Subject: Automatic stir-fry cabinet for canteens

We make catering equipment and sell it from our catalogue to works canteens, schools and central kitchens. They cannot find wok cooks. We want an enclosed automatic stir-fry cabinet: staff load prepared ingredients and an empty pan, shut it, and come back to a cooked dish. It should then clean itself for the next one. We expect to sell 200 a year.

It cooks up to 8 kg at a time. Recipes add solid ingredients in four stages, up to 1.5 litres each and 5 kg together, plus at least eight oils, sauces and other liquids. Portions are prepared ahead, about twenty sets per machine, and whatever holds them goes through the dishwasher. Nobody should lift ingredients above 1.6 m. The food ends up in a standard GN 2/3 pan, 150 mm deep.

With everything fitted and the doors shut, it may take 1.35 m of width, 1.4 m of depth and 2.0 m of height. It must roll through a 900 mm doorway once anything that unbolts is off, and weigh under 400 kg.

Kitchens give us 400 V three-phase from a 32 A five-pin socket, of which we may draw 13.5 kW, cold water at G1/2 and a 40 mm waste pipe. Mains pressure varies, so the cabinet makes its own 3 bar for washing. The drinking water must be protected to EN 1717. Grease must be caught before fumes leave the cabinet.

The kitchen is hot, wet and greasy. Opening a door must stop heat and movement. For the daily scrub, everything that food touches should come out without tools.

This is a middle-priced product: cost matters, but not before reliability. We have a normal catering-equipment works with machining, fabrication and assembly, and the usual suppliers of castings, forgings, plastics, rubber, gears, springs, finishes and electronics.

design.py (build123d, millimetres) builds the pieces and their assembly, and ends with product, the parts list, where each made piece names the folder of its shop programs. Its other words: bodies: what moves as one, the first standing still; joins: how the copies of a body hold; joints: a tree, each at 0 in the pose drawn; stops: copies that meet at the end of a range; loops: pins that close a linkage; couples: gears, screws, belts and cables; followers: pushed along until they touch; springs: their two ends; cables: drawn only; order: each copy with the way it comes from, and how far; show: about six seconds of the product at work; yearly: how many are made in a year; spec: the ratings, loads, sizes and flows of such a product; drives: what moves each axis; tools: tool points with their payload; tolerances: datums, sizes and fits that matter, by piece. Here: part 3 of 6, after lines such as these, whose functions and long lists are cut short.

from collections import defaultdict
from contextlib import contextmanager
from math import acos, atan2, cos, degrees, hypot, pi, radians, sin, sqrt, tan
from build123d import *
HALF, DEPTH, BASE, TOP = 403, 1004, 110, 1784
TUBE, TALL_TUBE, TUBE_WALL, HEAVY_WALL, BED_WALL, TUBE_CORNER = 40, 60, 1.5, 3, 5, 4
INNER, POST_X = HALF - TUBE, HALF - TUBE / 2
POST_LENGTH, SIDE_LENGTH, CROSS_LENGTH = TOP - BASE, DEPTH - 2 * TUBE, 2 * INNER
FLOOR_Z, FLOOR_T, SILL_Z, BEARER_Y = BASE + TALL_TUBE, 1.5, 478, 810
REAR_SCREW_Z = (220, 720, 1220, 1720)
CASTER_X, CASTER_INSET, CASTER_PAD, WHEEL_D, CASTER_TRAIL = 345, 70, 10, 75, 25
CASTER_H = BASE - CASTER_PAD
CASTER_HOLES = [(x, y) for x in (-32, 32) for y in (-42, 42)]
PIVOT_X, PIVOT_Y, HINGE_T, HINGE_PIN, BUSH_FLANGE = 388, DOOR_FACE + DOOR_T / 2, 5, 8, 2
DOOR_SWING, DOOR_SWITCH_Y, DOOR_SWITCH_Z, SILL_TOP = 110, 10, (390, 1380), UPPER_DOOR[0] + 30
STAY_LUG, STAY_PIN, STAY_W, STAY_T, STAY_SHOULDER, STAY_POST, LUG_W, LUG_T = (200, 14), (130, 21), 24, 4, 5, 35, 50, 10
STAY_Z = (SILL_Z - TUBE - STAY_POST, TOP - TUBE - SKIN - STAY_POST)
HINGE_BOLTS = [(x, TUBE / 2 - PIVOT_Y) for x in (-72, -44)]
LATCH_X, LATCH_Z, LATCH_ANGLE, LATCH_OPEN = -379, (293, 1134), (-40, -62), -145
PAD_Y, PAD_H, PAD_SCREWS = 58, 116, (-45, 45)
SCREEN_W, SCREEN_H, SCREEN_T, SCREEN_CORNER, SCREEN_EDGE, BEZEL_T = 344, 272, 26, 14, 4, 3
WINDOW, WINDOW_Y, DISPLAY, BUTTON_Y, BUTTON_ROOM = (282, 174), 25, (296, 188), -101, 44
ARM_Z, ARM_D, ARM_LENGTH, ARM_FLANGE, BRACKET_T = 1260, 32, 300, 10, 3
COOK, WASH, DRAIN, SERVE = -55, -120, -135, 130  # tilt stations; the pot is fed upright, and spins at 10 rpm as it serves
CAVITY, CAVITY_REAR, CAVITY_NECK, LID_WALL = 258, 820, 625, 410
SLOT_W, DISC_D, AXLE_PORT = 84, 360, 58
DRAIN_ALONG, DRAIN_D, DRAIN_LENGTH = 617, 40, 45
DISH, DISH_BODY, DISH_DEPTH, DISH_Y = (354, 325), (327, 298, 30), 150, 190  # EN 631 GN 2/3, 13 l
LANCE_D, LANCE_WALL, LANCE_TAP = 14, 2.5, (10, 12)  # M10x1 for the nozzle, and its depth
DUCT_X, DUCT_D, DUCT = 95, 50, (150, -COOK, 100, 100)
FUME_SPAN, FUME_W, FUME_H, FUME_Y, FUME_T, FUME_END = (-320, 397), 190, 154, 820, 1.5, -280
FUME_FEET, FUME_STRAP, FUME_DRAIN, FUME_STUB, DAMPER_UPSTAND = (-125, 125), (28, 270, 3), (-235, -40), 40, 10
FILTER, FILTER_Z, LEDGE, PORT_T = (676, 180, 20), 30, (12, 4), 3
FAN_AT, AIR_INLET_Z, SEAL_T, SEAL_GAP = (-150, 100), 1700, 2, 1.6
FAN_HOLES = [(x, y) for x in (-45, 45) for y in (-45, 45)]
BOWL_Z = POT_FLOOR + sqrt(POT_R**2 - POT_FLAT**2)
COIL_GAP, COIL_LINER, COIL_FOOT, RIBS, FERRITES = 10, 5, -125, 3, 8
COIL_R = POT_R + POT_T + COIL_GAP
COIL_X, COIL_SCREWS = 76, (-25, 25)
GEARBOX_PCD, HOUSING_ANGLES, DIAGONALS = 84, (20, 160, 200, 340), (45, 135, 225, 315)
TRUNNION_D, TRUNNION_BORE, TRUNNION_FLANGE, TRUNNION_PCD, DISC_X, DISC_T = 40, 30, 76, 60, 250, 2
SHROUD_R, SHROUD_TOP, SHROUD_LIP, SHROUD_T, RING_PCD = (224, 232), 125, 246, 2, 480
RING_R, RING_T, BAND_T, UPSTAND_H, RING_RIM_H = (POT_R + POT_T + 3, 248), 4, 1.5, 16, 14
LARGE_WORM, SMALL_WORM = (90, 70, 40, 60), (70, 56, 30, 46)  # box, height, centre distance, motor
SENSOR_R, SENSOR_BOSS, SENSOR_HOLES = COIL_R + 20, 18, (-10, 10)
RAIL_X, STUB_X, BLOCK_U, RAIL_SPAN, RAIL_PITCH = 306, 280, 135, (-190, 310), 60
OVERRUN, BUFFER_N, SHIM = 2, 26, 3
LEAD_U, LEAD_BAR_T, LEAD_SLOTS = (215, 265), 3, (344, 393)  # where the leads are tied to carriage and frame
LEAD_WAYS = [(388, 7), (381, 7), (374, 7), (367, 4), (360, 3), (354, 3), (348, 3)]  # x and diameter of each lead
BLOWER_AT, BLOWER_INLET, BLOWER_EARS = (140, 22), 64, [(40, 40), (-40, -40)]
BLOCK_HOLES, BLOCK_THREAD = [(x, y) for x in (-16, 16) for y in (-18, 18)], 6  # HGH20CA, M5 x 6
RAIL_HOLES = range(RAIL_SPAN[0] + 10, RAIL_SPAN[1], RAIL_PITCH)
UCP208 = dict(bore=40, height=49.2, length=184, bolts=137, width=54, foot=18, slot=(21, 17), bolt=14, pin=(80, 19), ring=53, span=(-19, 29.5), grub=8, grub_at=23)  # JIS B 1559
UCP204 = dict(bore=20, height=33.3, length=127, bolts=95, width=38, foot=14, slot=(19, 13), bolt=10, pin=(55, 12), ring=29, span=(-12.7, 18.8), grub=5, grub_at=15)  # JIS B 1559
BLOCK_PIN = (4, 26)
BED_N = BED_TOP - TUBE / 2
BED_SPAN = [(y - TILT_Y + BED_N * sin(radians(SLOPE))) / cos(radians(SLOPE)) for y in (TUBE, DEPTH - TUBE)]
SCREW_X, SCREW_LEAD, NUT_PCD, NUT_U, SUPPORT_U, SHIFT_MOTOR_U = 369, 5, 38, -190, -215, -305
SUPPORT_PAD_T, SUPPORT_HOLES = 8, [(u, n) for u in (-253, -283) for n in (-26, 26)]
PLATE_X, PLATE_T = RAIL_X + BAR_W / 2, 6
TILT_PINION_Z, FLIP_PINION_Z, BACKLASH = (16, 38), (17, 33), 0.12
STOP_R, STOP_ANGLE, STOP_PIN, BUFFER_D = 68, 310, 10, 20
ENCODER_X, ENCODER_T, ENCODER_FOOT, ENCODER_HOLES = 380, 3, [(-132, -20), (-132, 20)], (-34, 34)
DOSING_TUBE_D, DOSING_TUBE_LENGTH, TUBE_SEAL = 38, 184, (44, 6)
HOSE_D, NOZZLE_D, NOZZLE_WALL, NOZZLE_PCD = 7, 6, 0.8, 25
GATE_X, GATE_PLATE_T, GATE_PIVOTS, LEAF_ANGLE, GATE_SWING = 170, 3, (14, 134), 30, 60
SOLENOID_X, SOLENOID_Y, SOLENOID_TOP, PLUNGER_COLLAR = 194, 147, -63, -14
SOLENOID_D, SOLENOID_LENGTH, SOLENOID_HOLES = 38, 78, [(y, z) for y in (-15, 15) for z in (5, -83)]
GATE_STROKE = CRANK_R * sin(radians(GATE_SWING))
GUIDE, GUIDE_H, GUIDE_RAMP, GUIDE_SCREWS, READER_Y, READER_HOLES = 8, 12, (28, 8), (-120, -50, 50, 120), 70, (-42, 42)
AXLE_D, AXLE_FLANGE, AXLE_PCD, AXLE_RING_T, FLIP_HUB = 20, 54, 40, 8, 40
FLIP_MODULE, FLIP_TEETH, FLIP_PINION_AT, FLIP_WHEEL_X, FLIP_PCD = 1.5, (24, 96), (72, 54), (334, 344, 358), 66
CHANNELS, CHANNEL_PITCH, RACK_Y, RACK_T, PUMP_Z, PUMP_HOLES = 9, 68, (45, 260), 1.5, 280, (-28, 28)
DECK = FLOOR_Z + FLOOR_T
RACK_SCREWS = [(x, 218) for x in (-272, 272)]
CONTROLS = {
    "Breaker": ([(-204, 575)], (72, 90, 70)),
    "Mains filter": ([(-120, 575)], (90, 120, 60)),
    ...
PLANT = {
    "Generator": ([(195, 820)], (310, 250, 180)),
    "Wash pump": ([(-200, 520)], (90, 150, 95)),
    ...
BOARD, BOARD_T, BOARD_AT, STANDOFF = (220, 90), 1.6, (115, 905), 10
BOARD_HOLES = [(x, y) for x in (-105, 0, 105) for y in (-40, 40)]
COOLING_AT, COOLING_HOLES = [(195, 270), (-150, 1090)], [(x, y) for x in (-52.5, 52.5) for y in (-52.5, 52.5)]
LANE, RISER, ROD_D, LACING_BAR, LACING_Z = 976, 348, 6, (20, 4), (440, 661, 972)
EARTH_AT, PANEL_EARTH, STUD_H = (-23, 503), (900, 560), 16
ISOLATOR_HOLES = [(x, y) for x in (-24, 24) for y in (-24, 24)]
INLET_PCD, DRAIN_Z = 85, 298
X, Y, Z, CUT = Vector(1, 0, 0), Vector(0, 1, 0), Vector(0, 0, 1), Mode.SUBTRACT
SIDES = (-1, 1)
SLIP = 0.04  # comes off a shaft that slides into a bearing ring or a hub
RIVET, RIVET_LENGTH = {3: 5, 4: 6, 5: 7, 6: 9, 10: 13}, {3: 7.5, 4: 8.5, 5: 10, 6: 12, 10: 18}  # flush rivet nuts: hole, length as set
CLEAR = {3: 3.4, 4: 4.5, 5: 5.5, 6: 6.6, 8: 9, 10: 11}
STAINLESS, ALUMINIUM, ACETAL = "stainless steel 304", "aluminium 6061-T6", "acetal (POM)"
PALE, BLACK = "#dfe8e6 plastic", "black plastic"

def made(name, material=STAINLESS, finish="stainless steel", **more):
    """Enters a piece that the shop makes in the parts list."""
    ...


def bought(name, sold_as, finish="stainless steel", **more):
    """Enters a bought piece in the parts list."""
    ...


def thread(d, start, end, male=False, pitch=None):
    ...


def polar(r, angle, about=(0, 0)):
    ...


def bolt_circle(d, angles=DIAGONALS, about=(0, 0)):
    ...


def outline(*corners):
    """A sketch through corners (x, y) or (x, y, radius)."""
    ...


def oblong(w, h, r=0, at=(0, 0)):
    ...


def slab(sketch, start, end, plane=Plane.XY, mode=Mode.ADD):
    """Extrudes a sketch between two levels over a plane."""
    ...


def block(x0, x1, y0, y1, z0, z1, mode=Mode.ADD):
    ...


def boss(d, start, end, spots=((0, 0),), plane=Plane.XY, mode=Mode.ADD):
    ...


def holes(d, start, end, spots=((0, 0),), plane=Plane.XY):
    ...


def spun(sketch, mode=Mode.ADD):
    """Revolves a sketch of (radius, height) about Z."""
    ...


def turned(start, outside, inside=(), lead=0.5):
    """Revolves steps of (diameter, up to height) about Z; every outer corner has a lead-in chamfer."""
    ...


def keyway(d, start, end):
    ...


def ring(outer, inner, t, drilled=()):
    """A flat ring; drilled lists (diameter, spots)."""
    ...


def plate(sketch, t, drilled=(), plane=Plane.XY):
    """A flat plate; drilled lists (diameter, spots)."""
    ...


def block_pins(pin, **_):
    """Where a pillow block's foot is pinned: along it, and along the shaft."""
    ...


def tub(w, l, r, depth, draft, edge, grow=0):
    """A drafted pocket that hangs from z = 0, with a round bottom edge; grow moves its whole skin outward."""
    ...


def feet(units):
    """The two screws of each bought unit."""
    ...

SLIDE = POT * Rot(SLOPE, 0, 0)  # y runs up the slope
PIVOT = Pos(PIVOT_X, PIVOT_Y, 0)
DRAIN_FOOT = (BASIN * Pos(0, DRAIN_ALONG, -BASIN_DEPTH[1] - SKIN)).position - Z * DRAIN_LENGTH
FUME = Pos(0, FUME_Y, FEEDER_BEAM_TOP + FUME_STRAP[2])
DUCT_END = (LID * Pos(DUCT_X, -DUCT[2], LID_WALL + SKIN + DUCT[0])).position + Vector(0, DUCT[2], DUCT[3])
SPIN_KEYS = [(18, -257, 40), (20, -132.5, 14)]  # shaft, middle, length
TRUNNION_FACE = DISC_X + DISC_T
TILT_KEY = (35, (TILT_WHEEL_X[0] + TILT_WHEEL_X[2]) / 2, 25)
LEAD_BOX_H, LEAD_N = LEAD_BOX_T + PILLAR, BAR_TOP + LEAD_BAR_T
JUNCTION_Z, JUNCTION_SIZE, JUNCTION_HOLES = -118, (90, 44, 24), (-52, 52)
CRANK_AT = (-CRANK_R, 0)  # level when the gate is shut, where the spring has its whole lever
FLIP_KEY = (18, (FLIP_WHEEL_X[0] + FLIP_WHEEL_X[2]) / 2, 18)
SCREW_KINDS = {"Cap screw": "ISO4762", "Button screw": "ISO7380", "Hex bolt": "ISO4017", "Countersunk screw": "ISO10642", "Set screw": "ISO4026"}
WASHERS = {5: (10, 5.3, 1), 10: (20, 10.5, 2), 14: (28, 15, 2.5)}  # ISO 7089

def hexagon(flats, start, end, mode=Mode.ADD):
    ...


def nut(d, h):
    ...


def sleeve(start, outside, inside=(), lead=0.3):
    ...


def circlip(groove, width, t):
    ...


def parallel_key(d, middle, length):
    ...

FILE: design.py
@bought("Stay screw", "shoulder screw DIN 923 M6x5 with locking patch", threads=[thread(6, (0, 0, 0), (0, 0, -9), True)], grams=7)
def make_stay_screw():
    with BuildPart() as part:
        turned(-9, [(6, 0), (8, STAY_SHOULDER), (13, STAY_SHOULDER + 3.1)], lead=0.3)
        block(-7, 7, -0.8, 0.8, STAY_SHOULDER + 1.5, STAY_SHOULDER + 4, CUT)
    return part.part


@bought("Stay bush", "plain bronze bush 8x10x4", "bronze", material="phosphor bronze")
def make_stay_bush():
    return sleeve(0, [(10.04, STAY_T)], [(8.1, STAY_T)], 0.2)


@bought("Door bush", "flanged plain bush 8x10x14", BLACK, material=ACETAL, grams=1)
def make_door_bush():
    return sleeve(-12, [(10.06, 0), (15, BUSH_FLANGE)], [(8.06, BUSH_FLANGE)])


@bought("Gate bush", "flanged plain bush 8x10x6", BLACK, material=ACETAL, grams=1)
def make_gate_bush():
    return sleeve(-3, [(10.06, 0), (15, 2.8)], [(8.08, 2.8)])


@bought("Door magnet", "coded actuating magnet 30x18x5, self-adhesive", "#c02020 plastic", grams=8)
def make_door_magnet():
    return plate(oblong(18, 30, 2), 5)


@bought("Lead bush", "push-on end bushing for 40 mm conduit", "black rubber", material="rubber EPDM")
def make_lead_bush():
    """Rounds the trunnion's mouth, over which the leads bend."""
    bore, seat = TRUNNION_BORE / 2, TRUNNION_D / 2 - 0.3
    with BuildPart() as part:
        spun(outline((bore, 0), (seat, 0), (seat, -6), (seat + 4, -6), (seat + 4, 5, 3), (bore, 5, 4.5)))
    return part.part


@bought("Axle bush", "flanged rubber cable bush 12x20", "black rubber", material="rubber EPDM")
def make_axle_bush():
    return sleeve(-7, [(AXLE_D + 0.6, 0), (26, 2)], [(12, 2)], 0.8)


@bought("Lead seal", "split cable entry seal 50x22x6, seven ways, self-adhesive", "black rubber", material="rubber EPDM")
def make_lead_seal():
    with BuildPart() as part:
        slab(oblong(LEAD_BOX_H - 5, 22, 1, ((LEAD_BOX_H + 5) / 2, LEAD_N + 3.5)), 0, 6)
        for x, d in LEAD_WAYS:
            holes(d - 0.4, 0, 6, [(x - PLATE_X, LEAD_N + d / 2)])
    return part.part


@bought("Arm plug", "ribbed end plug for tube 32x2", BLACK, material="LDPE", grams=6)
def make_arm_plug():
    return sleeve(-12, [(ARM_D - 3.92, 0), (ARM_D, 4)])


@bought("Cable gland", "cable gland M12x1.5", BLACK, grams=5, threads=[thread(12, (0, 0, 0), (0, 0, -8), True, 1.5)])
def make_cable_gland():
    with BuildPart() as part:
        turned(-8, [(12, 0), (14, 18)], lead=1)
        hexagon(15, 0, 4)
        hexagon(15, 7, 13)
        holes(5, -8, 18)
    return part.part


@bought("Gland nut", "lock nut M12x1.5 for a cable gland", BLACK, grams=1, threads=[thread(12, (0, 0, 0), (0, 0, 3), pitch=1.5)])
def make_gland_nut():
    return nut(12, 3)


@bought("Circlip 18", "circlip DIN 471 18x1.2", flexible=True, material="spring steel")
def make_circlip_18():
    return circlip(17, 2.4, 1.2)


@bought("Circlip 25", "circlip DIN 471 25x1.2", flexible=True, material="spring steel")
def make_circlip_25():
    return circlip(23.9, 3, 1.2)


@bought("Circlip 35", "circlip DIN 471 35x1.5", flexible=True, material="spring steel")
def make_circlip_35():
    return circlip(33, 3.9, 1.5)


@bought("Circlip 48", "circlip DIN 471 48x1.75", flexible=True, material="stainless spring steel 301")
def make_circlip_48():
    return circlip(45.5, 5, 1.75)


@bought("Circlip 55", "circlip DIN 471 55x2", flexible=True, material="stainless spring steel 301")
def make_circlip_55():
    return circlip(52, 5.4, 2)


@bought("E-clip", "DIN6799 5")
def make_e_clip():
    with BuildPart() as part:
        add(ring(11, 5, 0.7))
        block(0, 6, -2.05, 2.05, 0, 0.7, CUT)
    return part.part


@bought("Spin key", "parallel key DIN 6885 A 6x6x40", material="steel C45")
def make_spin_key():
    return parallel_key(*SPIN_KEYS[0])


@bought("Flange key", "parallel key DIN 6885 A 6x6x14 stainless", material=STAINLESS)
def make_flange_key():
    return parallel_key(*SPIN_KEYS[1])


@bought("Tilt key", "parallel key DIN 6885 A 10x8x25", material="steel C45")
def make_tilt_key():
    return parallel_key(*TILT_KEY)


@bought("Flip key", "parallel key DIN 6885 A 6x6x18", material="steel C45")
def make_flip_key():
    return parallel_key(*FLIP_KEY)


@bought("Spin bearing outer", "BEARING 6205")
def make_spin_bearing_outer():
    return sleeve(0, [(52, 15)], [(34.1, 15)])


@bought("Spin bearing inner", "BEARING 6205")
def make_spin_bearing_inner():
    return ring(33.6, 25, 15)


@bought("Lid bearing outer", "stainless ball bearing 6911-2RS 55x80x13", grams=115)
def make_lid_bearing_outer():
    return sleeve(0, [(80, 13)], [(63.1, 13)])


@bought("Lid bearing inner", "stainless ball bearing 6911-2RS 55x80x13", grams=70)
def make_lid_bearing_inner():
    return sleeve(0, [(63, 13)], [(55, 13)])


@bought("Shaft seal", "FKM radial shaft seal 30x52x7", "#5a3324 plastic", material="rubber FKM", grams=18)
def make_shaft_seal():
    with BuildPart() as part:
        spun(outline((14.7, 1), (17, 0), (17, 5), (24, 5), (24, 0), (26.2, 0), (26.2, 7), (16, 7), (14.7, 3)))
    return part.part


@bought("Tube seal", "FKM lip seal 38x44x6, food grade", "#5a3324 plastic", material="rubber FKM", grams=4)
def make_tube_seal():
    """Shuts the turning lid shaft against the still dosing tube, on the side of the food."""
    inner, outer, h = DOSING_TUBE_D / 2 - 0.2, TUBE_SEAL[0] / 2 + 0.15, TUBE_SEAL[1]
    with BuildPart() as part:
        spun(outline((inner, 0), (outer, 0), (outer, h), (inner + 1.2, h), (inner, 1.5)))
    return part.part


@bought("Wall seal", "FKM axial lip seal 332x360, free height 11, fitted height 3 to 9", "#5a3324 plastic", material="rubber FKM", grams=70)
def make_wall_seal():
    """Wipes the cavity wall round the trunnion's slot. Its long lip lies bent over by 5 mm, and follows the wall 3 mm either way."""
    r, gap = DISC_D / 2, CAVITY - TRUNNION_FACE
    with BuildPart() as part:
        spun(outline((r - 14, 0), (r - 4, 0), (r - 4, 1.5), (r - 11, 1.5), (r, gap - 0.8), (r - 1, gap + 0.5), (r - 14, 2)))
    return part.part


@bought("Pot washer", "sealing washer 12x24x1.5, stainless 316 with an inlaid graphite ring, to 450 C", material="stainless steel 316")
def make_pot_washer():
    return ring(24, 12.2, 1.5)


@bought("Heat shield", "mica-faced aerogel sleeve 370x380x87, to 650 C", "#b8b2a4 paint", material="mineral wool", grams=150)
def make_heat_shield():
    return sleeve(SHROUD_TOP - 87, [(2 * RING_R[0] + 10, SHROUD_TOP)], [(2 * RING_R[0], SHROUD_TOP)])


def pillow_block(height, length, bolts, width, foot, slot, pin, ring, **_):
    with BuildPart() as part:
        slab(oblong(length, foot, 4, (0, foot / 2 - height)), -width / 2, width / 2)
        boss(2 * height - 4, -0.3 * width, 0.3 * width)
        slab(outline((2 - height, 0), (-height, 1 - height), (height, 1 - height), (height - 2, 0)), -0.2 * width, 0.2 * width)
        holes(ring + 0.1, -width, width)
        with BuildSketch(Plane.XZ), GridLocations(bolts, 0, 2, 1):
            SlotOverall(*slot)
        extrude(amount=height, mode=CUT)
        holes(BLOCK_PIN[0], 0, height, block_pins(pin), Plane.XZ)
    return part.part


GRUB_WAYS = [Vector(polar(1, angle)) for angle in (30, 150)]


def pillow_ring(bore, ring, span, grub, grub_at, **_):
    with BuildPart() as part:
        turned(span[0], [(ring, span[1])], [(bore, span[1])], 0.8)
        for way in GRUB_WAYS:
            holes(grub, 0, ring, plane=Plane(Z * grub_at, z_dir=way))
    return part.part


def grub_threads(bore, ring, grub, grub_at, **_):
    return [thread(grub, Z * grub_at + way * ring / 2, Z * grub_at + way * bore / 2) for way in GRUB_WAYS]


@bought("Tilt bearing block", "pillow block bearing UCP208", "#39506b paint", grams=1600)
def make_tilt_bearing_block():
    return pillow_block(**UCP208)


@bought("Tilt bearing ring", "pillow block bearing UCP208", grams=320, threads=grub_threads(**UCP208))
def make_tilt_bearing_ring():
    return pillow_ring(**UCP208)


@bought("Flip bearing block", "pillow block bearing UCP204", "#39506b paint", grams=570)
def make_flip_bearing_block():
    return pillow_block(**UCP204)


@bought("Flip bearing ring", "pillow block bearing UCP204", grams=80, threads=grub_threads(**UCP204))
def make_flip_bearing_ring():
    return pillow_ring(**UCP204)


# ---------------------------------------------------------------- Bought drives and guides
CASTER, GUIDEWAY, BALL_SCREW = "swivel castor 75 mm with total-lock brake, 150 kg", "profile rail slide HGR20 x 498 with two HGH20CA blocks", "ball screw 1605 x 240 with flanged nut"
SUPPORT, SHIFT_MOTOR = "fixed bearing unit 12 with motor bracket 60", "servo motor 230 V 200 W 3000 rpm with brake and encoder"
SPIN_MOTOR = "brushless DC motor 24 V 200 W with worm gearbox 40:1, hollow shaft 18, IP65"
TILT_MOTOR = "servo motor 230 V 400 W with worm gearbox 50:1, spring brake and encoder"
FLIP_MOTOR = "brushless DC motor 24 V 60 W with self-locking worm gearbox 50:1"
SOLENOID = "sealed two-coil pull solenoid actuator 24 V, 38 across, conical pole: pulls 45 N at 25 mm with 16 A for 0.3 s, holds 105 N with 0.3 A"
PLUNGER, PLUNGER_STROKE = "long-stroke spring plunger M6, stroke 5, 15 N", 5
COIL = "bowl induction coil 12 kW, varnished, with ferrites, aerogel liner, sensor boss and thermal cut-out"
WHEEL_AT = (0, CASTER_TRAIL, WHEEL_D / 2 - CASTER_H)


@bought("Caster plate", CASTER, "zinc steel", grams=300)
def make_caster_plate():
    with BuildPart() as part:
        slab(oblong(86, 106, 10), -3, 0)
        boss(62, -11, -3)
        boss(16, -16.1, -11)
        boss(26, -19, -16.1)
        holes(CLEAR[8], -3, 0, CASTER_HOLES)
    return part.part


@bought("Caster fork", CASTER, "zinc steel", grams=330)
def make_caster_fork():
    _, y, z = WHEEL_AT
    with BuildPart() as part:
        slab(outline((-28, -11), (30, -11), (y + 14, z - 13, 10), (y - 14, z - 13, 10)), -30, 30, Plane.YZ)
        block(-26.1, 26.1, -60, 60, -100, -16, CUT)
        slab(outline((24, -11), (30, -11), (80, -24), (80, -27), (24, -14)), -14, 14, Plane.YZ)  # brake pedal
        boss(12, -42, 42, [(y, z)], Plane.YZ)
        for s in SIDES:
            slab(outline(*bolt_circle(20, range(0, 360, 60), (y, z))), s * 34 - 4, s * 34 + 4, Plane.YZ)
        holes(16.1, -16, -11)
    return part.part


@bought("Caster wheel", CASTER, "#2a1d14 plastic", material="PA6", grams=250)
def make_caster_wheel():
    return sleeve(-26, [(WHEEL_D, 26)], [(12.1, 26)], 3)


@bought("Guide rail", GUIDEWAY, "steel", grams=1150)
def make_guide_rail():
    side = [(10, 0), (10, 6), (7, 9), (7, 11), (10, 14), (10, 17.5)]
    with BuildPart() as part:
        slab(outline(*side, *[(-x, z) for x, z in side[::-1]]), 1 - RAIL_SPAN[1], -RAIL_SPAN[0] - 1, Plane.XZ)
        with Locations(*[(0, u, 17.5) for u in RAIL_HOLES]):
            CounterBoreHole(3, 4.75, 8.5)
    return part.part


@bought("Guide block", GUIDEWAY, "steel", grams=300, threads=[thread(5, (x, y, 30), (x, y, 30 - BLOCK_THREAD)) for x, y in BLOCK_HOLES])
def make_guide_block():
    side = [(10.05, 0), (10.05, 6.05), (7.05, 9.05), (7.05, 10.95), (10.05, 13.95), (10.05, 17.55)]
    with BuildPart() as part:
        block(-22, 22, -38, 38, 4.6, 29)
        block(-22, 22, -25, 25, 29, 30)
        slab(outline(*side, *[(-x, z) for x, z in side[::-1]]), -38, 38, Plane.XZ, CUT)
        holes(5, 30 - BLOCK_THREAD, 30, BLOCK_HOLES)
    return part.part


GROUT = "steel-filled epoxy levelling resin, cast in place"


@bought("Rail shim", GROUT + ", 30 ml", "#4b4f52 paint", material="epoxy", grams=55)
def make_rail_shim():
    return plate(oblong(20, RAIL_SPAN[1] - RAIL_SPAN[0] - 2, at=(0, sum(RAIL_SPAN) / 2)), SHIM, [(6, [(0, u) for u in RAIL_HOLES])])


@bought("Support shim", GROUT + ", 18 ml", "#4b4f52 paint", material="epoxy", grams=32)
def make_support_shim():
    return plate(oblong(SUPPORT_U - SHIFT_MOTOR_U, 66, 4, ((SUPPORT_U + SHIFT_MOTOR_U) / 2, 0)), SHIM, [(CLEAR[6], SUPPORT_HOLES)], Plane.YZ)


@bought("Shift buffer", "rubber buffer 10x15 with stud M4x10", "black rubber", grams=3, threads=[thread(4, (0, 0, 0), (0, 0, -10), True)])
def make_shift_buffer():
    return sleeve(-10, [(4, 0), (10, 15)])


@bought("Tilt buffer", "steel stop bolt M10x16 with a polyurethane-clad head 20x10", "#c8902a plastic", material="steel C45", grams=28, threads=[thread(10, (0, 0, 0), (0, 0, -16), True)])
def make_tilt_buffer():
    return sleeve(-16, [(10, 0), (BUFFER_D, 10)])


@bought("Ball screw", BALL_SCREW, "steel", grams=340, threads=[thread(12, (0, 0, SUPPORT_U - 35), (0, 0, SUPPORT_U - 24), True, 1)])
def make_ball_screw():
    return sleeve(SUPPORT_U - 50, [(10, SUPPORT_U - 35), (12, SUPPORT_U), (16, SUPPORT_U + 190)], lead=0.5)


@bought("Ball nut", BALL_SCREW, "steel", grams=190)
def make_ball_nut():
    with BuildPart() as part:
        turned(NUT_U - 10, [(48, NUT_U), (28, NUT_U + 32)], [(16.1, NUT_U + 32)])
        holes(CLEAR[5], NUT_U - 10, NUT_U, bolt_circle(NUT_PCD))  # DIN 69051 flange
    return part.part


SERVO_HOLES = bolt_circle(70)  # 60 mm servo flange


@bought("Screw support", SUPPORT, "blackened steel", grams=620, threads=[thread(5, (x, y, SHIFT_MOTOR_U), (x, y, SHIFT_MOTOR_U + 10)) for x, y in SERVO_HOLES])
def make_screw_support():
    with BuildPart() as part:
        block(-32, -22, -33, 33, SHIFT_MOTOR_U, SUPPORT_U)
        block(-32, 22, -20, 20, SUPPORT_U - 24, SUPPORT_U)
        block(-32, 30, -30, 30, SHIFT_MOTOR_U, SHIFT_MOTOR_U + 10)
        holes(19.1, SUPPORT_U - 24, SUPPORT_U)
        holes(50.05, SHIFT_MOTOR_U, SHIFT_MOTOR_U + 10)
        holes(5, SHIFT_MOTOR_U, SHIFT_MOTOR_U + 10, SERVO_HOLES)
        holes(CLEAR[6], -32, -22, [(n, u) for u, n in SUPPORT_HOLES], Plane.YZ)
    return part.part


@bought("Support ring", SUPPORT, "steel", grams=35)
def make_support_ring():
    return sleeve(SUPPORT_U - 25, [(19, SUPPORT_U)], [(12, SUPPORT_U)])


COUPLING_U = SHIFT_MOTOR_U + 18
COUPLING_SCREWS = [(10.5, COUPLING_U + u) for u in (6, 29)]


@bought("Coupling", "clamping jaw coupling 30x35, bores 10 and 14", "aluminium", grams=50, threads=[thread(3, (-0.5, y, z), (-10, y, z)) for y, z in COUPLING_SCREWS])
def make_coupling():
    with BuildPart() as part:
        turned(COUPLING_U, [(30, COUPLING_U + 13), (28, COUPLING_U + 22), (30, COUPLING_U + 35)], [(14, COUPLING_U + 17), (10, COUPLING_U + 35)])
        for start in (COUPLING_U, COUPLING_U + 22):
            block(-0.5, 0.5, 0, 15, start, start + 13, CUT)
        for d, start in ((3, -15), (CLEAR[3], 0), (6, 4)):
            holes(d, start, 15, COUPLING_SCREWS, Plane.YZ)
    return part.part


def motor_body(side, start, end, plane=Plane.XY, at=(0, 0)):
    """A square stator with its corners cut back, and a round cap for brake and feedback."""
    a, b = side / 2, side / 2 - 0.3 * side
    corners = [(a, b), (b, a), (-b, a), (-a, b), (-a, -b), (-b, -a), (b, -a), (a, -b)]
    slab(outline(*[(at[0] + u, at[1] + v) for u, v in corners]), start + 22, end, plane)
    boss(side - 6, start, start + 22, [at], plane)
    slab(oblong(side, side, 4, at), end - 8, end, plane)

@bought("Shift motor", SHIFT_MOTOR, "black paint", grams=1370)
def make_shift_motor():
    with BuildPart() as part:
        motor_body(60, -125, 0)
        boss(50, 0, 3)
        block(-9, 9, 30, 38, -50, -22)  # keyed plug
        holes(14.1, -80, 3)
        holes(CLEAR[5], -8, 0, SERVO_HOLES)
    return part.part


@bought("Shift rotor", SHIFT_MOTOR, "steel", grams=130)
def make_shift_rotor():
    return sleeve(-80, [(14, 30)], lead=0.5)


def worm_case(side, h, offset, motor, length, pilot):
    """Its face lies on z = 0; the motor points along -X."""
    slab(oblong(side, side, 14), -h, 0)
    boss(0.8 * motor, -side / 2 - 8, side / 2, [(offset, -h / 2)], Plane.YZ)
    motor_body(motor, -side / 2 - 8 - length, -side / 2 - 8, Plane.YZ, (offset, -h / 2))
    boss(pilot - 0.05, 0, 3)
    holes(25.1, -h, 3)


@bought("Spin gearmotor", SPIN_MOTOR, "#7d8791 paint", grams=2900)
def make_spin_gearmotor():
    with BuildPart() as part:
        worm_case(*LARGE_WORM, 105, 52)
        block(-132, -108, 70, 82, -44, -20)  # keyed plug
        holes(CLEAR[6], -LARGE_WORM[1], 0, bolt_circle(GEARBOX_PCD))
    return part.part


@bought("Spin output", SPIN_MOTOR, "steel", grams=130)
def make_spin_output():
    with BuildPart() as part:
        turned(-LARGE_WORM[1], [(25, 3)], [(18, 3)])
        keyway(18, -LARGE_WORM[1], 3)
    return part.part


def worm_output(h, start, end):
    with BuildPart() as part:
        turned(-h, [(25, start), (17.98, end), (17, end + 1.3), (17.98, end + 4)])
        block(0, 11.5, -3, 3, start + 1, end - 1)  # its own key
    return part.part


@bought("Tilt gearmotor", TILT_MOTOR, "#7d8791 paint", grams=3700, threads=[thread(6, (x, y, 0), (x, y, -14)) for x, y in bolt_circle(GEARBOX_PCD)])
def make_tilt_gearmotor():
    with BuildPart() as part:
        worm_case(*LARGE_WORM, 150, 52)
        block(-165, -135, 31, 49, -5, 3)  # keyed plug
        holes(6, -14, 0, bolt_circle(GEARBOX_PCD))
    return part.part


@bought("Tilt output", TILT_MOTOR, "steel", grams=380)
def make_tilt_output():
    return worm_output(LARGE_WORM[1], *TILT_PINION_Z)


@bought("Flip gearmotor", FLIP_MOTOR, "#7d8791 paint", grams=1600, threads=[thread(6, (x, y, 0), (x, y, -14)) for x, y in bolt_circle(FLIP_PCD)])
def make_flip_gearmotor():
    with BuildPart() as part:
        worm_case(*SMALL_WORM, 90, 40)
        block(-105, -85, 53, 61, -35, -21)  # keyed plug
        holes(6, -14, 0, bolt_circle(FLIP_PCD))
    return part.part


@bought("Flip output", FLIP_MOTOR, "steel", grams=280)
def make_flip_output():
    return worm_output(SMALL_WORM[1], *FLIP_PINION_Z)


@bought("Solenoid", SOLENOID, "zinc steel", grams=450)
def make_solenoid():
    face = GATE_X + GATE_PLATE_T - SOLENOID_X
    with BuildPart() as part:
        turned(-SOLENOID_LENGTH, [(SOLENOID_D, 0)], lead=1)
        block(face, face + 2, -19, 19, -SOLENOID_LENGTH - 9, 9)
        block(face, 0, -9, 9, 4 - SOLENOID_LENGTH, -4)
        holes(15.1, -35 - GATE_STROKE, 0)
        holes(CLEAR[3], face, face + 2, SOLENOID_HOLES, Plane.YZ)
    return part.part


@bought("Solenoid rod", SOLENOID, "steel", grams=135)
def make_solenoid_rod():
    collar, pin = PLUNGER_COLLAR - SOLENOID_TOP, CRANK_AT[1] - SOLENOID_TOP
    with BuildPart() as part:
        turned(-35, [(15, collar), (22, collar + 3)])
        block(-2, 2, -9, 9, collar + 3, pin)
        slab(oblong(40, 15, 4, (0, pin)), -2, 2, Plane.YZ)
        slab(oblong(33, 5.1, 2.5, (0, pin)), -2, 2, Plane.YZ, CUT)
    return part.part


@bought("Plunger body", PLUNGER, grams=2, threads=[thread(6, (0, 0, 15), (0, 0, 0), True)])
def make_plunger_body():
    with BuildPart() as part:
        turned(0, [(6, 15)])
        holes(3.06, 0, 6 + PLUNGER_STROKE)
        hexagon(3, 12.5, 15, CUT)
    return part.part


@bought("Plunger pin", PLUNGER, grams=0.5)
def make_plunger_pin():
    with BuildPart() as part:
        spun(outline((0, 0.1 - PLUNGER_STROKE), (1.5, 0.1 - PLUNGER_STROKE, 1.4), (1.5, 6), (0, 6)))
    return part.part


COIL_SPAN, COIL_WALL, LITZ = (-61, -10), 2.5, 6
# The heat sensor looks along z through the middle of the winding, at the spot that is lowest while the pot cooks.
EYE = Pos(0, 0, BOWL_Z) * Rot(-COOK, 0, 0) * Pos(0, 0, -SENSOR_R) * Rot(0, 0, 90)


def bowl_band(inner, outer, first, last):
    """A sketch of part of a shell round the pot's bowl."""
    centre = (0, BOWL_Z)
    with BuildSketch() as sketch:
        with Locations(centre):
            Circle(outer)
            Circle(inner, mode=CUT)
        add(outline(centre, polar(400, first, centre), polar(400, last, centre)), mode=Mode.INTERSECT)
    return sketch.sketch


@bought("Coil former", COIL, BLACK, material="PPS-GF40", grams=900,
        threads=[thread(3, *[(EYE * Pos(0, y, z)).position for z in (3, 10)]) for y in SENSOR_HOLES])
def make_coil_former():
    r, z = polar(COIL_R + 1, COIL_SPAN[0], (0, BOWL_Z))
    with BuildPart() as part:
        spun(bowl_band(COIL_R, COIL_R + COIL_WALL, *COIL_SPAN) + bowl_band(COIL_R, COIL_R + 9, COIL_SPAN[1] - 1, COIL_SPAN[1])
             + outline((64, COIL_FOOT), (r + 2, COIL_FOOT), (r + 2, z + 1), (r - 1, z - 1), (r - 1, COIL_FOOT + 4), (64, COIL_FOOT + 4)))
        block(r - 2, 118, -20, 20, COIL_FOOT, COIL_FOOT + 12)  # terminals
        holes(CLEAR[5], COIL_FOOT, COIL_FOOT + 4, [(s * COIL_X, y) for s in SIDES for y in COIL_SCREWS])
        boss(SENSOR_BOSS, 3, SENSOR_R - COIL_R - 1, plane=Plane(EYE))
        slab(oblong(20, 30, 2), 3, 10, Plane(EYE))
        holes(3, 3, 10, [(0, y) for y in SENSOR_HOLES], Plane(EYE))
        holes(12.2, 3, 14, plane=Plane(EYE))
        holes(8, 3, 30, plane=Plane(EYE))
    return part.part


@bought("Coil liner", COIL, "#b8b2a4 paint", material="mineral wool", grams=140)
def make_coil_liner():
    with BuildPart() as part:
        spun(bowl_band(COIL_R - COIL_LINER, COIL_R, COIL_SPAN[0] + 1, COIL_SPAN[1]))
        holes(10, 3, 30, plane=Plane(EYE))
    return part.part


@bought("Coil winding", COIL, "copper", material="copper", grams=2100)
def make_coil_winding():
    centre, r = (0, BOWL_Z), COIL_R + COIL_WALL
    turns = range(COIL_SPAN[0] + 3, COIL_SPAN[1] - 2, 2)
    with BuildPart() as part:
        with BuildSketch(Plane.XZ):
            add(bowl_band(r, r + LITZ, turns[0], turns[-1] + 2))
            for a in turns[1:]:
                add(outline(polar(r + 3, a, centre), polar(r + 7, a - 0.5, centre), polar(r + 7, a + 0.5, centre)), mode=CUT)
        revolve(axis=Axis.Z)
        holes(SENSOR_BOSS + 0.2, 3, 30, plane=Plane(EYE))  # the turns part round the sensor's boss
    return part.part


@bought("Ferrite bar", COIL, "#222222 paint", material="ferrite", grams=50)
def make_ferrite_bar():
    r = COIL_R + COIL_WALL + LITZ
    with BuildPart() as part:
        slab(bowl_band(r, r + 5, COIL_SPAN[0] + 6, COIL_SPAN[1] - 4), -7, 7, Plane.XZ)
    return part.part


# ---------------------------------------------------------------- Bought sensors, controls and plumbing
def flat_sensor(t):
    with BuildPart() as part:
        slab(oblong(18, 30, 2), 0, t)
        holes(CLEAR[3], 0, t, [(0, y) for y in SENSOR_HOLES])
    return part.part


@bought("Proximity switch", "inductive proximity sensor 24 V, range 8 mm, 30x18x8", "#e0a020 plastic", grams=20)
def make_proximity_switch():
    with BuildPart() as part:
        add(flat_sensor(8))
        holes(6.2, 4, 8, [(0, y) for y in SENSOR_HOLES])
    return part.part


@bought("Door switch", "coded magnetic safety sensor 24 V, two channels, 15 mm", "#c02020 plastic", grams=25)
def make_door_switch():
    return flat_sensor(5)


@bought("Heat sensor", "infrared temperature sensor 24 V, to 500 C", BLACK, grams=30)
def make_heat_sensor():
    with BuildPart() as part:
        add(flat_sensor(3))
        boss(12, 3, 13)
        holes(7, 12, 13)
    return part.part


@bought("Encoder", "absolute encoder 58, 24 V, blind hollow shaft 10", "black paint", grams=160)
def make_encoder():
    with BuildPart() as part:
        turned(0, [(58, 20)])
        slab(oblong(78, 14, 3), 0, 2)
        holes(17.1, 0, 17)
        holes(5, -30, 0, [(0, 9)], Plane.XZ)  # access to the set screw
        holes(CLEAR[3], 0, 2, [(u, 0) for u in ENCODER_HOLES])
    return part.part


@bought("Encoder hub", "absolute encoder 58, 24 V, blind hollow shaft 10", grams=15, threads=[thread(3, (0, 8, 9), (0, 5, 9))])
def make_encoder_hub():
    with BuildPart() as part:
        add(ring(17, 10, 17))
        holes(3, -10, 0, [(0, 9)], Plane.XZ)
    return part.part


def cased_unit(w, l, h, fins=0):
    """A case on two feet, with a terminal strip at each end; on switchgear the feet are a length of DIN rail"""
    with BuildPart() as part:
        slab(oblong(w, l, 3), 0, h - 8)
        for s in SIDES:
            block(2 - w / 2, w / 2 - 2, s * (l / 2 - 18), s * (l / 2 - 2), h - 8, h)
        if fins:
            with Locations((0, 0, h - 5)), GridLocations(w / fins, 0, fins, 1):
                Box(2, l - 50, 6)
        foot_strap(w, l)
    return part.part


def foot_strap(w, l):
    slab(oblong(min(w, 40) - 2, l + 32, 3), 0, 2)
    holes(CLEAR[5], 0, 2, [(0, s * (l / 2 + 8)) for s in SIDES])


@bought("Breaker", "residual-current circuit breaker with overload fuse, 4-pole 400 V 25 A 30 mA", "#e4e4e0 plastic", grams=450)
def make_breaker():
    return cased_unit(*CONTROLS["Breaker"][1])


@bought("Branch breaker", "two single-pole circuit breakers 230 V 6 A", "#e4e4e0 plastic", grams=230)
def make_branch_breaker():
    return cased_unit(*CONTROLS["Branch breaker"][1])


@bought("Mains filter", "three-phase mains filter 400 V 25 A", "aluminium", grams=1000)
def make_mains_filter():
    return cased_unit(*CONTROLS["Mains filter"][1])


@bought("Contactor", "safety contactor 4-pole 400 V 32 A with mirror contact, coil 24 V", "#55595e plastic", grams=550)
def make_contactor():
    return cased_unit(*CONTROLS["Contactor"][1])


@bought("Safety relay", "two-channel safety relay 24 V with eight safe outputs and feedback loop", "#e8c020 plastic", grams=350)
def make_safety_relay():
    return cased_unit(*CONTROLS["Safety relay"][1])


@bought("Power supply", "power supply 230 V to 24 V 25 A", "aluminium", grams=1300)
def make_power_supply():
    return cased_unit(*CONTROLS["Power supply"][1], 10)


@bought("Servo drive", "servo drive 230 V 400 W, 8.5 A peak, with brake output and safe torque off", "#30343a plastic", grams=850)
def make_servo_drive():
    return cased_unit(*CONTROLS["Servo drive"][1], 8)


@bought("Brushless driver", "brushless driver 24 V 20 A peak with fuse and safe torque off", "black paint", grams=350)
def make_brushless_driver():
    return cased_unit(*CONTROLS["Brushless driver"][1], 6)


@bought("Controller", "machine controller 24 V with CAN, RS-485, Ethernet, 24 inputs and 16 fused outputs of 5 A in two separately fed groups", "#55595e plastic", grams=550)
def make_controller():
    return cased_unit(*CONTROLS["Controller"][1])


@bought("Generator", "induction generator 400 V 12 kW with settable limit on mains power, fans, thermostat and thermal fuse", "aluminium", grams=11000)
def make_generator():
    return cased_unit(*PLANT["Generator"][1], 20)


def floor_pump(w, l, h):
    with BuildPart() as part:
        boss(w - 10, -l / 2, l / 2 - 30, [(0, w / 2)], Plane.XZ)
        boss(w, l / 2 - 30, l / 2, [(0, w / 2 + 1)], Plane.XZ)
        block(-15, 15, -l / 2 + 5, l / 2 - 5, 0, w / 2)
        boss(12, w / 2, h + 5, [(s * w / 5, 15 - l / 2) for s in SIDES])
        foot_strap(w, l)
    return part.part


@bought("Wash pump", "diaphragm pump 24 V 100 W, 5 l/min at 4.5 bar, with pressure switch", BLACK, grams=1300)
def make_wash_pump():
    return floor_pump(*PLANT["Wash pump"][1])


@bought("Detergent pump", "detergent dosing pump 24 V 6 W", BLACK, grams=300)
def make_detergent_pump():
    return floor_pump(*PLANT["Detergent pump"][1])


@bought("Water valve", "solenoid water valve 24 V 8 W, Kv 0.6 m3/h, with through inlet", "brass", grams=420)
def make_water_valve():
    w, l, h = PLANT["Water valve"][1]
    with BuildPart() as part:
        slab(oblong(w, l, 6), 0, 36)
        boss(32, 36, h, [(0, 10)])
        boss(14, 36, 50, [(0, -19)])
        foot_strap(w, l)
    return part.part


TANK_OUTLET, TANK_INLET, TANK_OVERFLOW = (45, 20), (-35, 16), (40, 150)  # on its front, top and rear
OVERFLOW_D, OVERFLOW_LENGTH = 22, 100


@bought("Break tank", "break tank 2.5 l with type AB air gap to EN 1717, level switch, overflow pipe and dosing port", "#eeeade plastic", material="PP", grams=520)
def make_break_tank():
    w, l, h = PLANT["Break tank"][1]
    with BuildPart() as part:
        slab(oblong(w, l, 10), 0, h)
        boss(22, l / 2, l / 2 + 22, [TANK_OUTLET], Plane.XZ)
        boss(16, h, h + 14, [TANK_INLET])
        boss(OVERFLOW_D, -l / 2 - OVERFLOW_LENGTH, -l / 2, [TANK_OVERFLOW], Plane.XZ)
        slab(oblong(w - 5, l - 5, 7.5), 2.5, h - 2.5, mode=CUT)
        slab(oblong(w - 30, 12, 3, (0, h - 22)), 0, l, Plane.XZ, CUT)  # weir
        holes(10, 0, l, [TANK_OUTLET], Plane.XZ)
        holes(7, h / 2, h + 14, [TANK_INLET])
        holes(16, -l / 2 - OVERFLOW_LENGTH, 0, [TANK_OVERFLOW], Plane.XZ)
        foot_strap(w, l)
    return part.part


def tube_union(d, flats, socket, length):
    """The tube stands on z = 0 in a ferrule; a second nut clamps the hose on a barb."""
    with BuildPart() as part:
        boss(flats - 2, socket - length, socket)
        for start in (socket - length, socket - length / 3):
            hexagon(flats, start, start + length / 3)
        holes(d, 0, socket)
        holes(0.7 * d, socket - length, 0)
    return part.part


PIPE_UNION, HOSE_UNION = (LANCE_D, 22, 16, 42), (NOZZLE_D, 12, 12, 30)  # tube, flats, socket, length


@bought("Pipe union", "stainless compression union, 14 mm tube to 10 mm hose, 16 bar", material="stainless steel 316")
def make_pipe_union():
    return tube_union(*PIPE_UNION)


@bought("Hose union", "stainless compression union, 6 mm tube to 4.8 mm hose, with barb and clamping nut", material="stainless steel 316")
def make_hose_union():
    return tube_union(*HOSE_UNION)


@bought("Spray nozzle", "stainless full-cone spray nozzle M10x1, 60 degrees, 5 l/min at 3 bar", material="stainless steel 316",
        threads=[thread(LANCE_TAP[0], (0, 0, 0), (0, 0, -8), True, 1)])
def make_spray_nozzle():
    with BuildPart() as part:
        turned(-8, [(LANCE_TAP[0], 0), (12, 12)], [(6.5, 8), (3, 12)], 0.4)
        hexagon(14, 0, 6)
        holes(6.5, 0, 6)
    return part.part


@bought("Leak sensor", "leak sensor 24 V 30x18x8, self-adhesive", "#3f6fb0 plastic", grams=15)
def make_leak_sensor():
    return plate(oblong(18, 30, 2), 8)


@bought("Drain valve", "motorised drain valve 40 mm 24 V 6 W, push-fit, with a trapped hose inlet in its outlet", "#8a8f94 plastic", material="PP", grams=550)
def make_drain_valve():
    z = DRAIN_Z - DRAIN_FOOT.Z
    with BuildPart() as part:
        turned(z - 28, [(54, 25)])
        boss(46, -70, 0, [(0, z)], Plane.XZ)
        slab(oblong(60, 50, 6, (0, z)), 22, 75, Plane.XZ)
        holes(DRAIN_D - 0.08, 0, 25)
    return part.part


DAMPER_H = FUME.position.Z - DUCT_END.Z


@bought("Fume valve", "motorised damper 50 mm 24 V 3 W, push-fit", grams=420)
def make_fume_valve():
    """Its spigot stands above the box's floor, so that nothing runs back down the duct."""
    top = DAMPER_H + FUME_T + DAMPER_UPSTAND
    with BuildPart() as part:
        block(24, 66, -22, 22, -10, DAMPER_H - 8)
        turned(-25, [(60, DAMPER_H - SEAL_GAP), (DUCT_D - 0.4, top)])
        holes(DUCT_D - 0.08, -25, 0)
        holes(DUCT_D - 5, 0, top)
    return part.part


@bought("Grease filter", "stainless mesh grease filter 676x180x20 with a flush pull", "#8d8f90 paint", grams=900)
def make_grease_filter():
    l, w, h = FILTER
    with BuildPart() as part:
        slab(oblong(l, w, 3), 0, h)
        for start in (0, h - 3):
            slab(oblong(l - 40, w - 18), start, start + 3, mode=CUT)
        slab(oblong(70, 14, 6, (0, h / 2)), l / 2 - 16, l / 2, Plane.YZ, CUT)
    return part.part


def fan_wheel(d, start, end):
    boss(0.4 * d, start, end)
    with PolarLocations(0.33 * d, 5), Locations((0, 0, (start + end) / 2)):
        Box(0.35 * d, 2, end - start - 4, rotation=(35, 0, 0))


@bought("Exhaust fan", "inline duct fan 100 mm 24 V 25 W with finger guard, sealed motor, for wet fumes to 100 C", "#8a8f94 plastic", grams=600)
def make_exhaust_fan():
    with BuildPart() as part:
        slab(oblong(104, 104, 6), 0, 3)
        boss(100, 3, 105)
        holes(94, 0, 105)
        holes(CLEAR[3], 0, 3, FAN_HOLES)
        fan_wheel(94, 30, 56)
        with BuildSketch(Plane.XY.offset(102)):
            with GridLocations(9, 0, 10, 1):
                Rectangle(1.5, 100)
            Circle(48, mode=Mode.INTERSECT)
        extrude(amount=3)
    return part.part


@bought("Coil blower", "radial blower 97x33 24 V 39 W, 12 l/s at 650 Pa", BLACK, grams=200)
def make_coil_blower():
    with BuildPart() as part:
        boss(94, 0, 33)
        block(-49, 0, 4, 46, 0, 33)
        with BuildSketch():
            SlotCenterPoint((0, 0), BLOWER_EARS[0], 11)
        extrude(amount=3)
        holes(90, 2, 31)
        block(-49, 0, 6, 44, 2, 31, CUT)
        holes(BLOWER_INLET, 0, 2)
        boss(44, 10, 31)  # the wheel's hub; its blades are left out
        holes(CLEAR[4], 0, 3, BLOWER_EARS)
    return part.part


@bought("Cooling fan", "fan 120x25 24 V 4 W", BLACK, grams=160, threads=[thread(4, (x, y, 0), (x, y, 10)) for x, y in COOLING_HOLES])
def make_cooling_fan():
    with BuildPart() as part:
        slab(oblong(120, 120, 6), 0, 25)
        holes(114, 0, 25)
        holes(4, 0, 25, COOLING_HOLES)
        fan_wheel(114, 2, 24)
    return part.part


@bought("Dosing pump", "peristaltic pump 24 V 10 W for 4.8 mm hose", "#3f6fb0 plastic", grams=240)
def make_dosing_pump():
    with BuildPart() as part:
        turned(-62, [(36, 0), (46, 30)], lead=1)
        slab(oblong(66, 16, 7), 0, 3)
        boss(8, -36, 0, [(s * 10, 16) for s in SIDES], Plane.XZ)
        holes(CLEAR[3], 0, 3, [(u, 0) for u in PUMP_HOLES])
    return part.part


BOTTLE, BOTTLE_Y, BOTTLE_NECK = (64, 160, 150), 129, -39


@bought("Bottle", "HDPE bottle 1.4 l with suction cap and float sensor", "#eeeade plastic", material="HDPE", grams=90)
def make_bottle():
    w, l, h = BOTTLE
    with BuildPart() as part:
        for wall, mode in ((0, Mode.ADD), (1.2, CUT)):
            with BuildPart(mode=mode) as skin:
                slab(oblong(w - 2 * wall, l - 2 * wall, 16 - wall), wall, h - wall)
                fillet(skin.edges().group_by(Axis.Z)[-1], 12 - wall)
                boss(36 - 2 * wall, h - 5, h + 16, [(0, BOTTLE_NECK)])
    return part.part


@bought("Bottle cap", "HDPE bottle 1.4 l with suction cap and float sensor", "#c8402a plastic", material="PP", grams=30)
def make_bottle_cap():
    h = BOTTLE[2]
    with BuildPart() as part:
        boss(42, h + 4, h + 19, [(0, BOTTLE_NECK)])
        holes(36, h + 4, h + 16, [(0, BOTTLE_NECK)])
        boss(8, 6, h + 28, [(0, BOTTLE_NECK)])
        boss(22, 18, 34, [(0, BOTTLE_NECK)])
        holes(5, 6, h + 28, [(0, BOTTLE_NECK)])
    return part.part


@bought("Dish", "gastronorm pan GN 2/3, 150 deep", prop=True, grams=1350)
def make_dish():
    with BuildPart() as part:
        add(tub(*DISH_BODY, DISH_DEPTH - 1, 3, 15, 1))
        slab(oblong(*DISH, 20), -1, 0)
        add(tub(*DISH_BODY, DISH_DEPTH - 1, 3, 15), mode=CUT)
    return part.part


def eared_box(w, l, h, ears):
    with BuildPart() as part:
        slab(oblong(w, l, 3), 0, h)
        slab(oblong(2 * ears[1] + 9, 12, 3), 0, 2)
        holes(CLEAR[3], 0, 2, [(u, 0) for u in ears])
    return part.part


@bought("Tray reader", "RFID tag reader 24 V IP67", BLACK, grams=70)
def make_tray_reader():
    return eared_box(72, 56, 12, READER_HOLES)


@bought("Junction box", "distributor with four relays 24 V 30 A, fuse and keyed plugs, IP67", BLACK, grams=140)
def make_junction_box():
    return eared_box(*JUNCTION_SIZE, JUNCTION_HOLES)


@bought("Display", "12.1 inch open-frame touch computer 24 V 20 W, picture 261 x 163", "#11151c plastic", material="glass", grams=1150)
def make_display():
    with BuildPart() as part:
        slab(oblong(*DISPLAY, 6), -SCREEN_T, -BEZEL_T)
        slab(oblong(WINDOW[0] - 1, WINDOW[1] - 1, 4), -BEZEL_T, -1)
        slab(oblong(DISPLAY[0] - 10, DISPLAY[1] - 10, 3), -SCREEN_T, 5 - SCREEN_T, mode=CUT)
    return part.part


PANEL_THREAD = [thread(22, (0, 0, 0), (0, 0, -14), True, 1)]


@bought("Power button", "stainless push button 24 V, M22, bezel 32", "chrome", grams=45, threads=PANEL_THREAD)
def make_power_button():
    with BuildPart() as part:
        spun(outline((0, -19), (9, -19), (9, -14), (11, -14), (11, 0), (16, 0), (16, 1), (13, 3), (11, 3), (11, 2), (10.5, 2), (10.5, 3.5, 1), (0, 3.5)))
    return part.part


@bought("Stop button", "emergency stop button M22, two break contacts", "#d01818 plastic", grams=70, threads=PANEL_THREAD)
def make_stop_button():
    with BuildPart() as part:
        spun(outline((0, -36), (10, -36), (10, -14), (11, -14), (11, 0), (15, 0), (15, 10), (9, 10), (9, 16), (20, 16), (20, 28, 8), (0, 28)))
    return part.part


@bought("Isolator", "rotary main switch 4-pole 400 V 32 A, four-hole front fixing", "#55595e plastic", grams=220, threads=[thread(4, (x, y, 0), (x, y, -14)) for x, y in ISOLATOR_HOLES])
def make_isolator():
    with BuildPart() as part:
        slab(oblong(62, 62, 4), -55, 0)
        boss(6, 0, 12)
        holes(4, -14, 0, ISOLATOR_HOLES)
    return part.part


@bought("Isolator handle", "padlockable handle 64x64", "#d01818 plastic", grams=50)
def make_isolator_handle():
    with BuildPart() as part:
        slab(oblong(64, 64, 6), 0, 6)
        boss(48, 6, 16)
        slab(oblong(10, 46, 3), 16, 30)
        holes(6.1, 0, 12)
        holes(CLEAR[4], 0, 6, ISOLATOR_HOLES)
    return part.part


@bought("Earth stud", "weld-on earthing stud M5x16 on a foot of 26, with ring terminal, toothed washer and nut", material=STAINLESS)
def make_earth_stud():
    with BuildPart() as part:
        turned(0, [(26, 1), (10, 4), (5, STUD_H)], lead=0.3)
        hexagon(8, 4, 8.7)
    return part.part


@bought("Cable tie", "cable tie 4.8 x 160", BLACK, material="PA6", flexible=True)
def make_cable_tie():
    span, middle = LEAD_SLOTS[1] - LEAD_SLOTS[0], (sum(LEAD_SLOTS) / 2, 6)
    with BuildPart() as part:
        slab(oblong(span + 1.2, 14.4, 1.6, middle) - oblong(span - 1.2, 12, 0.4, middle), -2.4, 2.4, Plane.XZ)
    return part.part


@bought("Drain outlet", "bulkhead union for 40 mm waste pipe, M50 fixing", "#8a8f94 plastic", material="PP", threads=[thread(50, (0, 0, 0), (0, 0, -12), True, 1.5)])
def make_drain_outlet():
    return sleeve(-25, [(DRAIN_D, -12), (50, 0), (62, 4), (DRAIN_D, 30)], [(34, 30)])


@bought("Drain nut", "lock nut M50x1.5", "#8a8f94 plastic", material="PP", threads=[thread(50, (0, 0, 0), (0, 0, 8), pitch=1.5)])
def make_drain_nut():
    return nut(50, 8)


@bought("Water inlet", "bulkhead union G1/2 to 12 mm, M22 fixing", "brass", grams=95, threads=PANEL_THREAD)
def make_water_inlet():
    with BuildPart() as part:
        turned(-30, [(18, -14), (22, 0), (20.96, 22)])  # G1/2 outside
        hexagon(27, 0, 7)
        holes(10, -30, 22)
    return part.part


@bought("Mains inlet", "panel inlet IEC 60309 400 V 32 A 3P+N+E", "#c02020 plastic", grams=260, threads=[thread(4, (x, y, 0), (x, y, 10)) for x, y in bolt_circle(INLET_PCD)])
def make_mains_inlet():
    with BuildPart() as part:
        turned(-36, [(54, 0), (64, 48)])
        slab(oblong(75, 75, 6), 0, 10)
        holes(58, 10, 48)
        boss(6, 10, 42, bolt_circle(30, range(54, 360, 72)))
        holes(4, 0, 10, bolt_circle(INLET_PCD))
    return part.part


@bought("Standoff", "STANDOFF M3x10")
def make_standoff():  # self-clinching; its head and undercut are left off
    return ring(4.2, 3, STANDOFF)


@made("Dosing board", "FR4", "#1d6b35 plastic")
def make_dosing_board():
    return plate(oblong(*BOARD), BOARD_T, [(3.2, BOARD_HOLES)])


# ================================================================ Layout, in the order of assembly
places, bodies, joins, order = defaultdict(list), defaultdict(list, frame=[]), [], []
joints, stops, couples, loops, followers, springs, drives = [], [], [], [], [], [], []
benches = [order]
HERE = Location()


def at(point, up, along=None):
    return (Plane(point, along, up) if along else Plane(origin=point, z_dir=up)).location


def outward(s, x=0, y=0, z=0):
    """z points out through side s of the cabinet, y points up."""
    return at((s * x, y, z), X * s, Y * s)


def where(frame, *point):
    return (frame * Pos(*point)).position


def heading(frame, way):
    return where(frame, way) - frame.position


def put(names, way=None):
    """One step; way is the move, or the moves, from the place outward."""
    if isinstance(way, list):
        benches[-1].append({"put": names, "path": way})
    else:
        benches[-1].append({"put": names} if way is None else {"put": names, "from": way.normalized(), "travel": way.length})


def place(piece, spots, body="frame", **joined):
    """Adds copies. Each kind of join lists sets of partners: one for each copy, or else all for every copy."""
    spots = spots if isinstance(spots, list) else [spots]
    names = [f"{piece}-{len(places[piece]) + k + 1}" for k in range(len(spots))]
    places[piece] += spots
    bodies[body] += names
    for kind, sets in joined.items():
        for others in sets:
            pairs = zip(names, others) if len(others) == len(names) else ((a, b) for a in names for b in others)
            joins.extend([a, b, kind] for a, b in pairs)
    return names


def fit(piece, spots, way=None, body="frame", **joined):
    names = place(piece, spots, body, **joined)
    put(names, way)
    return names


def screw(kind, d, length, points, up, frame=HERE, body="frame", then=()):
    piece = f"{kind} M{d}x{length}"
    bought(piece, f"{SCREW_KINDS[kind]} M{d}x{length}")
    way = heading(frame, up) * (length + 1)
    return fit(piece, [frame * at(p, up) for p in points], [way, *then] if then else way, body)


def washered(kind, d, length, points, up, frame=HERE, body="frame"):
    """Screws, each on a plain washer."""
    bought(f"Washer M{d}", f"ISO7089 M{d}")
    fit(f"Washer M{d}", [frame * at(p, up) for p in points], heading(frame, up) * 10, body)
    screw(kind, d, length, [Vector(p) + up * WASHERS[d][2] for p in points], up, frame, body)


def rivet_nuts(d, points, up, host, frame=HERE, body="frame"):
    piece, length = f"Rivet nut M{d}", RIVET_LENGTH[d]
    bought(piece, f"knurled flush rivet nut M{d}, stainless", material=STAINLESS, threads=[thread(d, (0, 0, -3.5), (0, 0, -length))])
    fit(piece, [frame * at(p, up) for p in points], heading(frame, up) * (length + 1), body, crimp=[host])


def earth_stud(spot, host, body="frame"):
    fit("Earth stud", spot, heading(spot, Z) * 20, body, weld=[host])
    return spot


def pillow_bearing(name, size, seat, way, on, body):
    """Slides on to its shaft and is locked to it by two set screws. Its foot is bolted, and pinned once the backlash is set."""
    housing = place(f"{name} block", seat, on)
    put(housing + place(f"{name} ring", seat, body), way)
    for radial in GRUB_WAYS:
        top = Z * size["grub_at"] + radial * ((size["bore"] - SLIP) / 2 + size["grub"])
        screw("Set screw", size["grub"], size["grub"], [top], radial, seat, body, [way])
    foot = size["foot"] - size["height"]
    washered("Hex bolt", size["bolt"], 35, [(s * size["bolts"] / 2, foot, 0) for s in SIDES], Y, seat, on)
    fit("Block pin", [seat * at((u, foot, v), Y) for u, v in block_pins(**size)], [heading(seat, Y) * 42, way], on, press=[housing])


def stop_buffers(frame, face, spots, body):
    """Two padded bolts in a drive plate on the left side, locked by nuts."""
    names = fit("Tilt buffer", [frame * outward(-1, face, *spot) for spot in spots], -X * 40, body)
    fit("Nut M10", [frame * outward(1, PLATE_T - face, *spot) for spot in spots], X * 90, body)
    return names


def axis_encoder(frame, on, body):
    """An absolute encoder on the end of a shaft, with its bracket on the drive plate."""
    seat = frame * outward(-1, ENCODER_X)
    fit("Encoder bracket", frame, -X * 80, on)
    screw("Button screw", 5, 8, [(-PLATE_X - PLATE_T - ENCODER_T, u, n) for u, n in ENCODER_FOOT], -X, frame, on)
    put(place("Encoder", seat, on) + place("Encoder hub", seat, body), -X * 40)
    screw("Set screw", 3, 3, [(0, (10 - SLIP) / 2 + 3, 9)], Y, seat, body, [heading(seat, Y) * 25, -X * 40])
    screw("Button screw", 3, 6, [(u, 0, 2) for u in ENCODER_HOLES], Z, seat, on)
    return seat


@contextmanager
def bench(name, way):
    """What is fitted inside is built aside, and then put in as one."""
    benches.append([])
    yield
    steps = benches.pop()
    benches[-1].append({"group": name, "steps": steps})
    put(["@" + name], way)


def joint(name, kind, on, moves, frame, **more):
    joints.append({"name": name, "type": kind, "on": on, "moves": moves, "at": frame.position, "axis": heading(frame, Z), **more})


def stop(name, value, a, b):
    stops.append({"joint": name, "at": value, "between": [a, b]})


def in_mesh(wheel, centre, teeth):
    """The pinion's place, turned so that its gaps take the wheel's teeth."""
    x, y, z = where(wheel.inverse(), centre)
    line = degrees(atan2(y, x))
    return wheel * Pos(x, y, z) * Rot(0, 0, line + 180 + (line * teeth[1] + 180) / teeth[0])


UP_SLOPE, OFF_SLOPE = heading(SLIDE, Y), heading(SLIDE, Z)

# Screws on the drives and on all that moves go in with medium thread-locker. The pot nut locks itself, at 20 N m.
# ---- Frame
base_rails = fit("Base rail", [Pos(s * POST_X, DEPTH / 2, BASE + TALL_TUBE / 2) for s in SIDES])
front_posts = fit("Front post", [Pos(s * POST_X, TUBE / 2, BASE) for s in SIDES], -Y * 60, weld=[base_rails])
rear_posts = fit("Rear post", [Pos(s * POST_X, DEPTH - TUBE / 2, BASE) for s in SIDES], Y * 60, weld=[base_rails])
rivet_nuts(3, [(-INNER, DOOR_SWITCH_Y, z + dz) for z in DOOR_SWITCH_Z for dz in SENSOR_HOLES], X, front_posts[:1])
rivet_nuts(5, [(s * POST_X, DEPTH, z) for z in REAR_SCREW_Z for s in SIDES], Y, rear_posts * len(REAR_SCREW_Z))
hinge_rails = fit("Hinge rail", Pos(0, TUBE / 2, FLOOR_Z - TUBE / 2) * Rot(180, 0, 0), -Y * 60, weld=[front_posts])
fit("Rivet stud", [PIVOT * at((x, y, FLOOR_Z - TUBE), -Z) for x, y in HINGE_BOLTS], -Z * 15, crimp=[hinge_rails])
rear_rail = fit("Cross rail", Pos(0, DEPTH - TUBE / 2, FLOOR_Z - TUBE / 2), Y * 60, weld=[rear_posts])
CASTERS = [(s * CASTER_X, y) for y in (CASTER_INSET, DEPTH - CASTER_INSET) for s in SIDES]
fit("Caster pad", [Pos(x, y, CASTER_H) for x, y in CASTERS], -Z * 30, weld=[base_rails * 2])
floor = fit("Floor", Pos(0, 0, FLOOR_Z), Z * POST_LENGTH, weld=[base_rails, hinge_rails, rear_rail])
rivet_nuts(5, [(x, y, DECK) for x, y in feet(PLANT) + RACK_SCREWS], Z, floor)
wet_wall = fit("Wet wall", HERE, Z * POST_LENGTH, weld=[floor])
side_rails = fit("Side rail", [Pos(s * POST_X, DEPTH / 2, SILL_Z - TUBE / 2) for s in SIDES], Z * POST_LENGTH, weld=[front_posts, rear_posts])
hinge_rails = hinge_rails + fit("Hinge rail", Pos(0, TUBE / 2, SILL_Z - TUBE / 2), -Y * 60, weld=[front_posts])
rivet_nuts(6, [(x, y, SILL_Z) for x, y in HINGE_BOLTS], Z, hinge_rails[1:], PIVOT)
stay_posts = [Pos(*STAY_PIN, z) for z in STAY_Z]
fit("Stay post", stay_posts[0], -Y * 60, weld=[hinge_rails[1:]])
fit("Lacing bar", [outward(1, -INNER, LANE + 16, z) for z in LACING_Z], Y * 60, weld=[rear_posts])
bearer = fit("Cross rail", Pos(0, BEARER_Y, SILL_Z - TUBE / 2), Z * POST_LENGTH, weld=[side_rails, wet_wall])
fit("Post pad", [Pos(-HALF, PAD_Y, z) for z in LATCH_Z], -X * 30, weld=[front_posts[:1]])
fit("Arm pad", Pos(-HALF, TUBE, ARM_Z), -X * 60, weld=[front_posts[:1]])
bed_ends, beds, lead_bars = [where(SLIDE, 0, u, BED_N).Z for u in BED_SPAN], {}, []
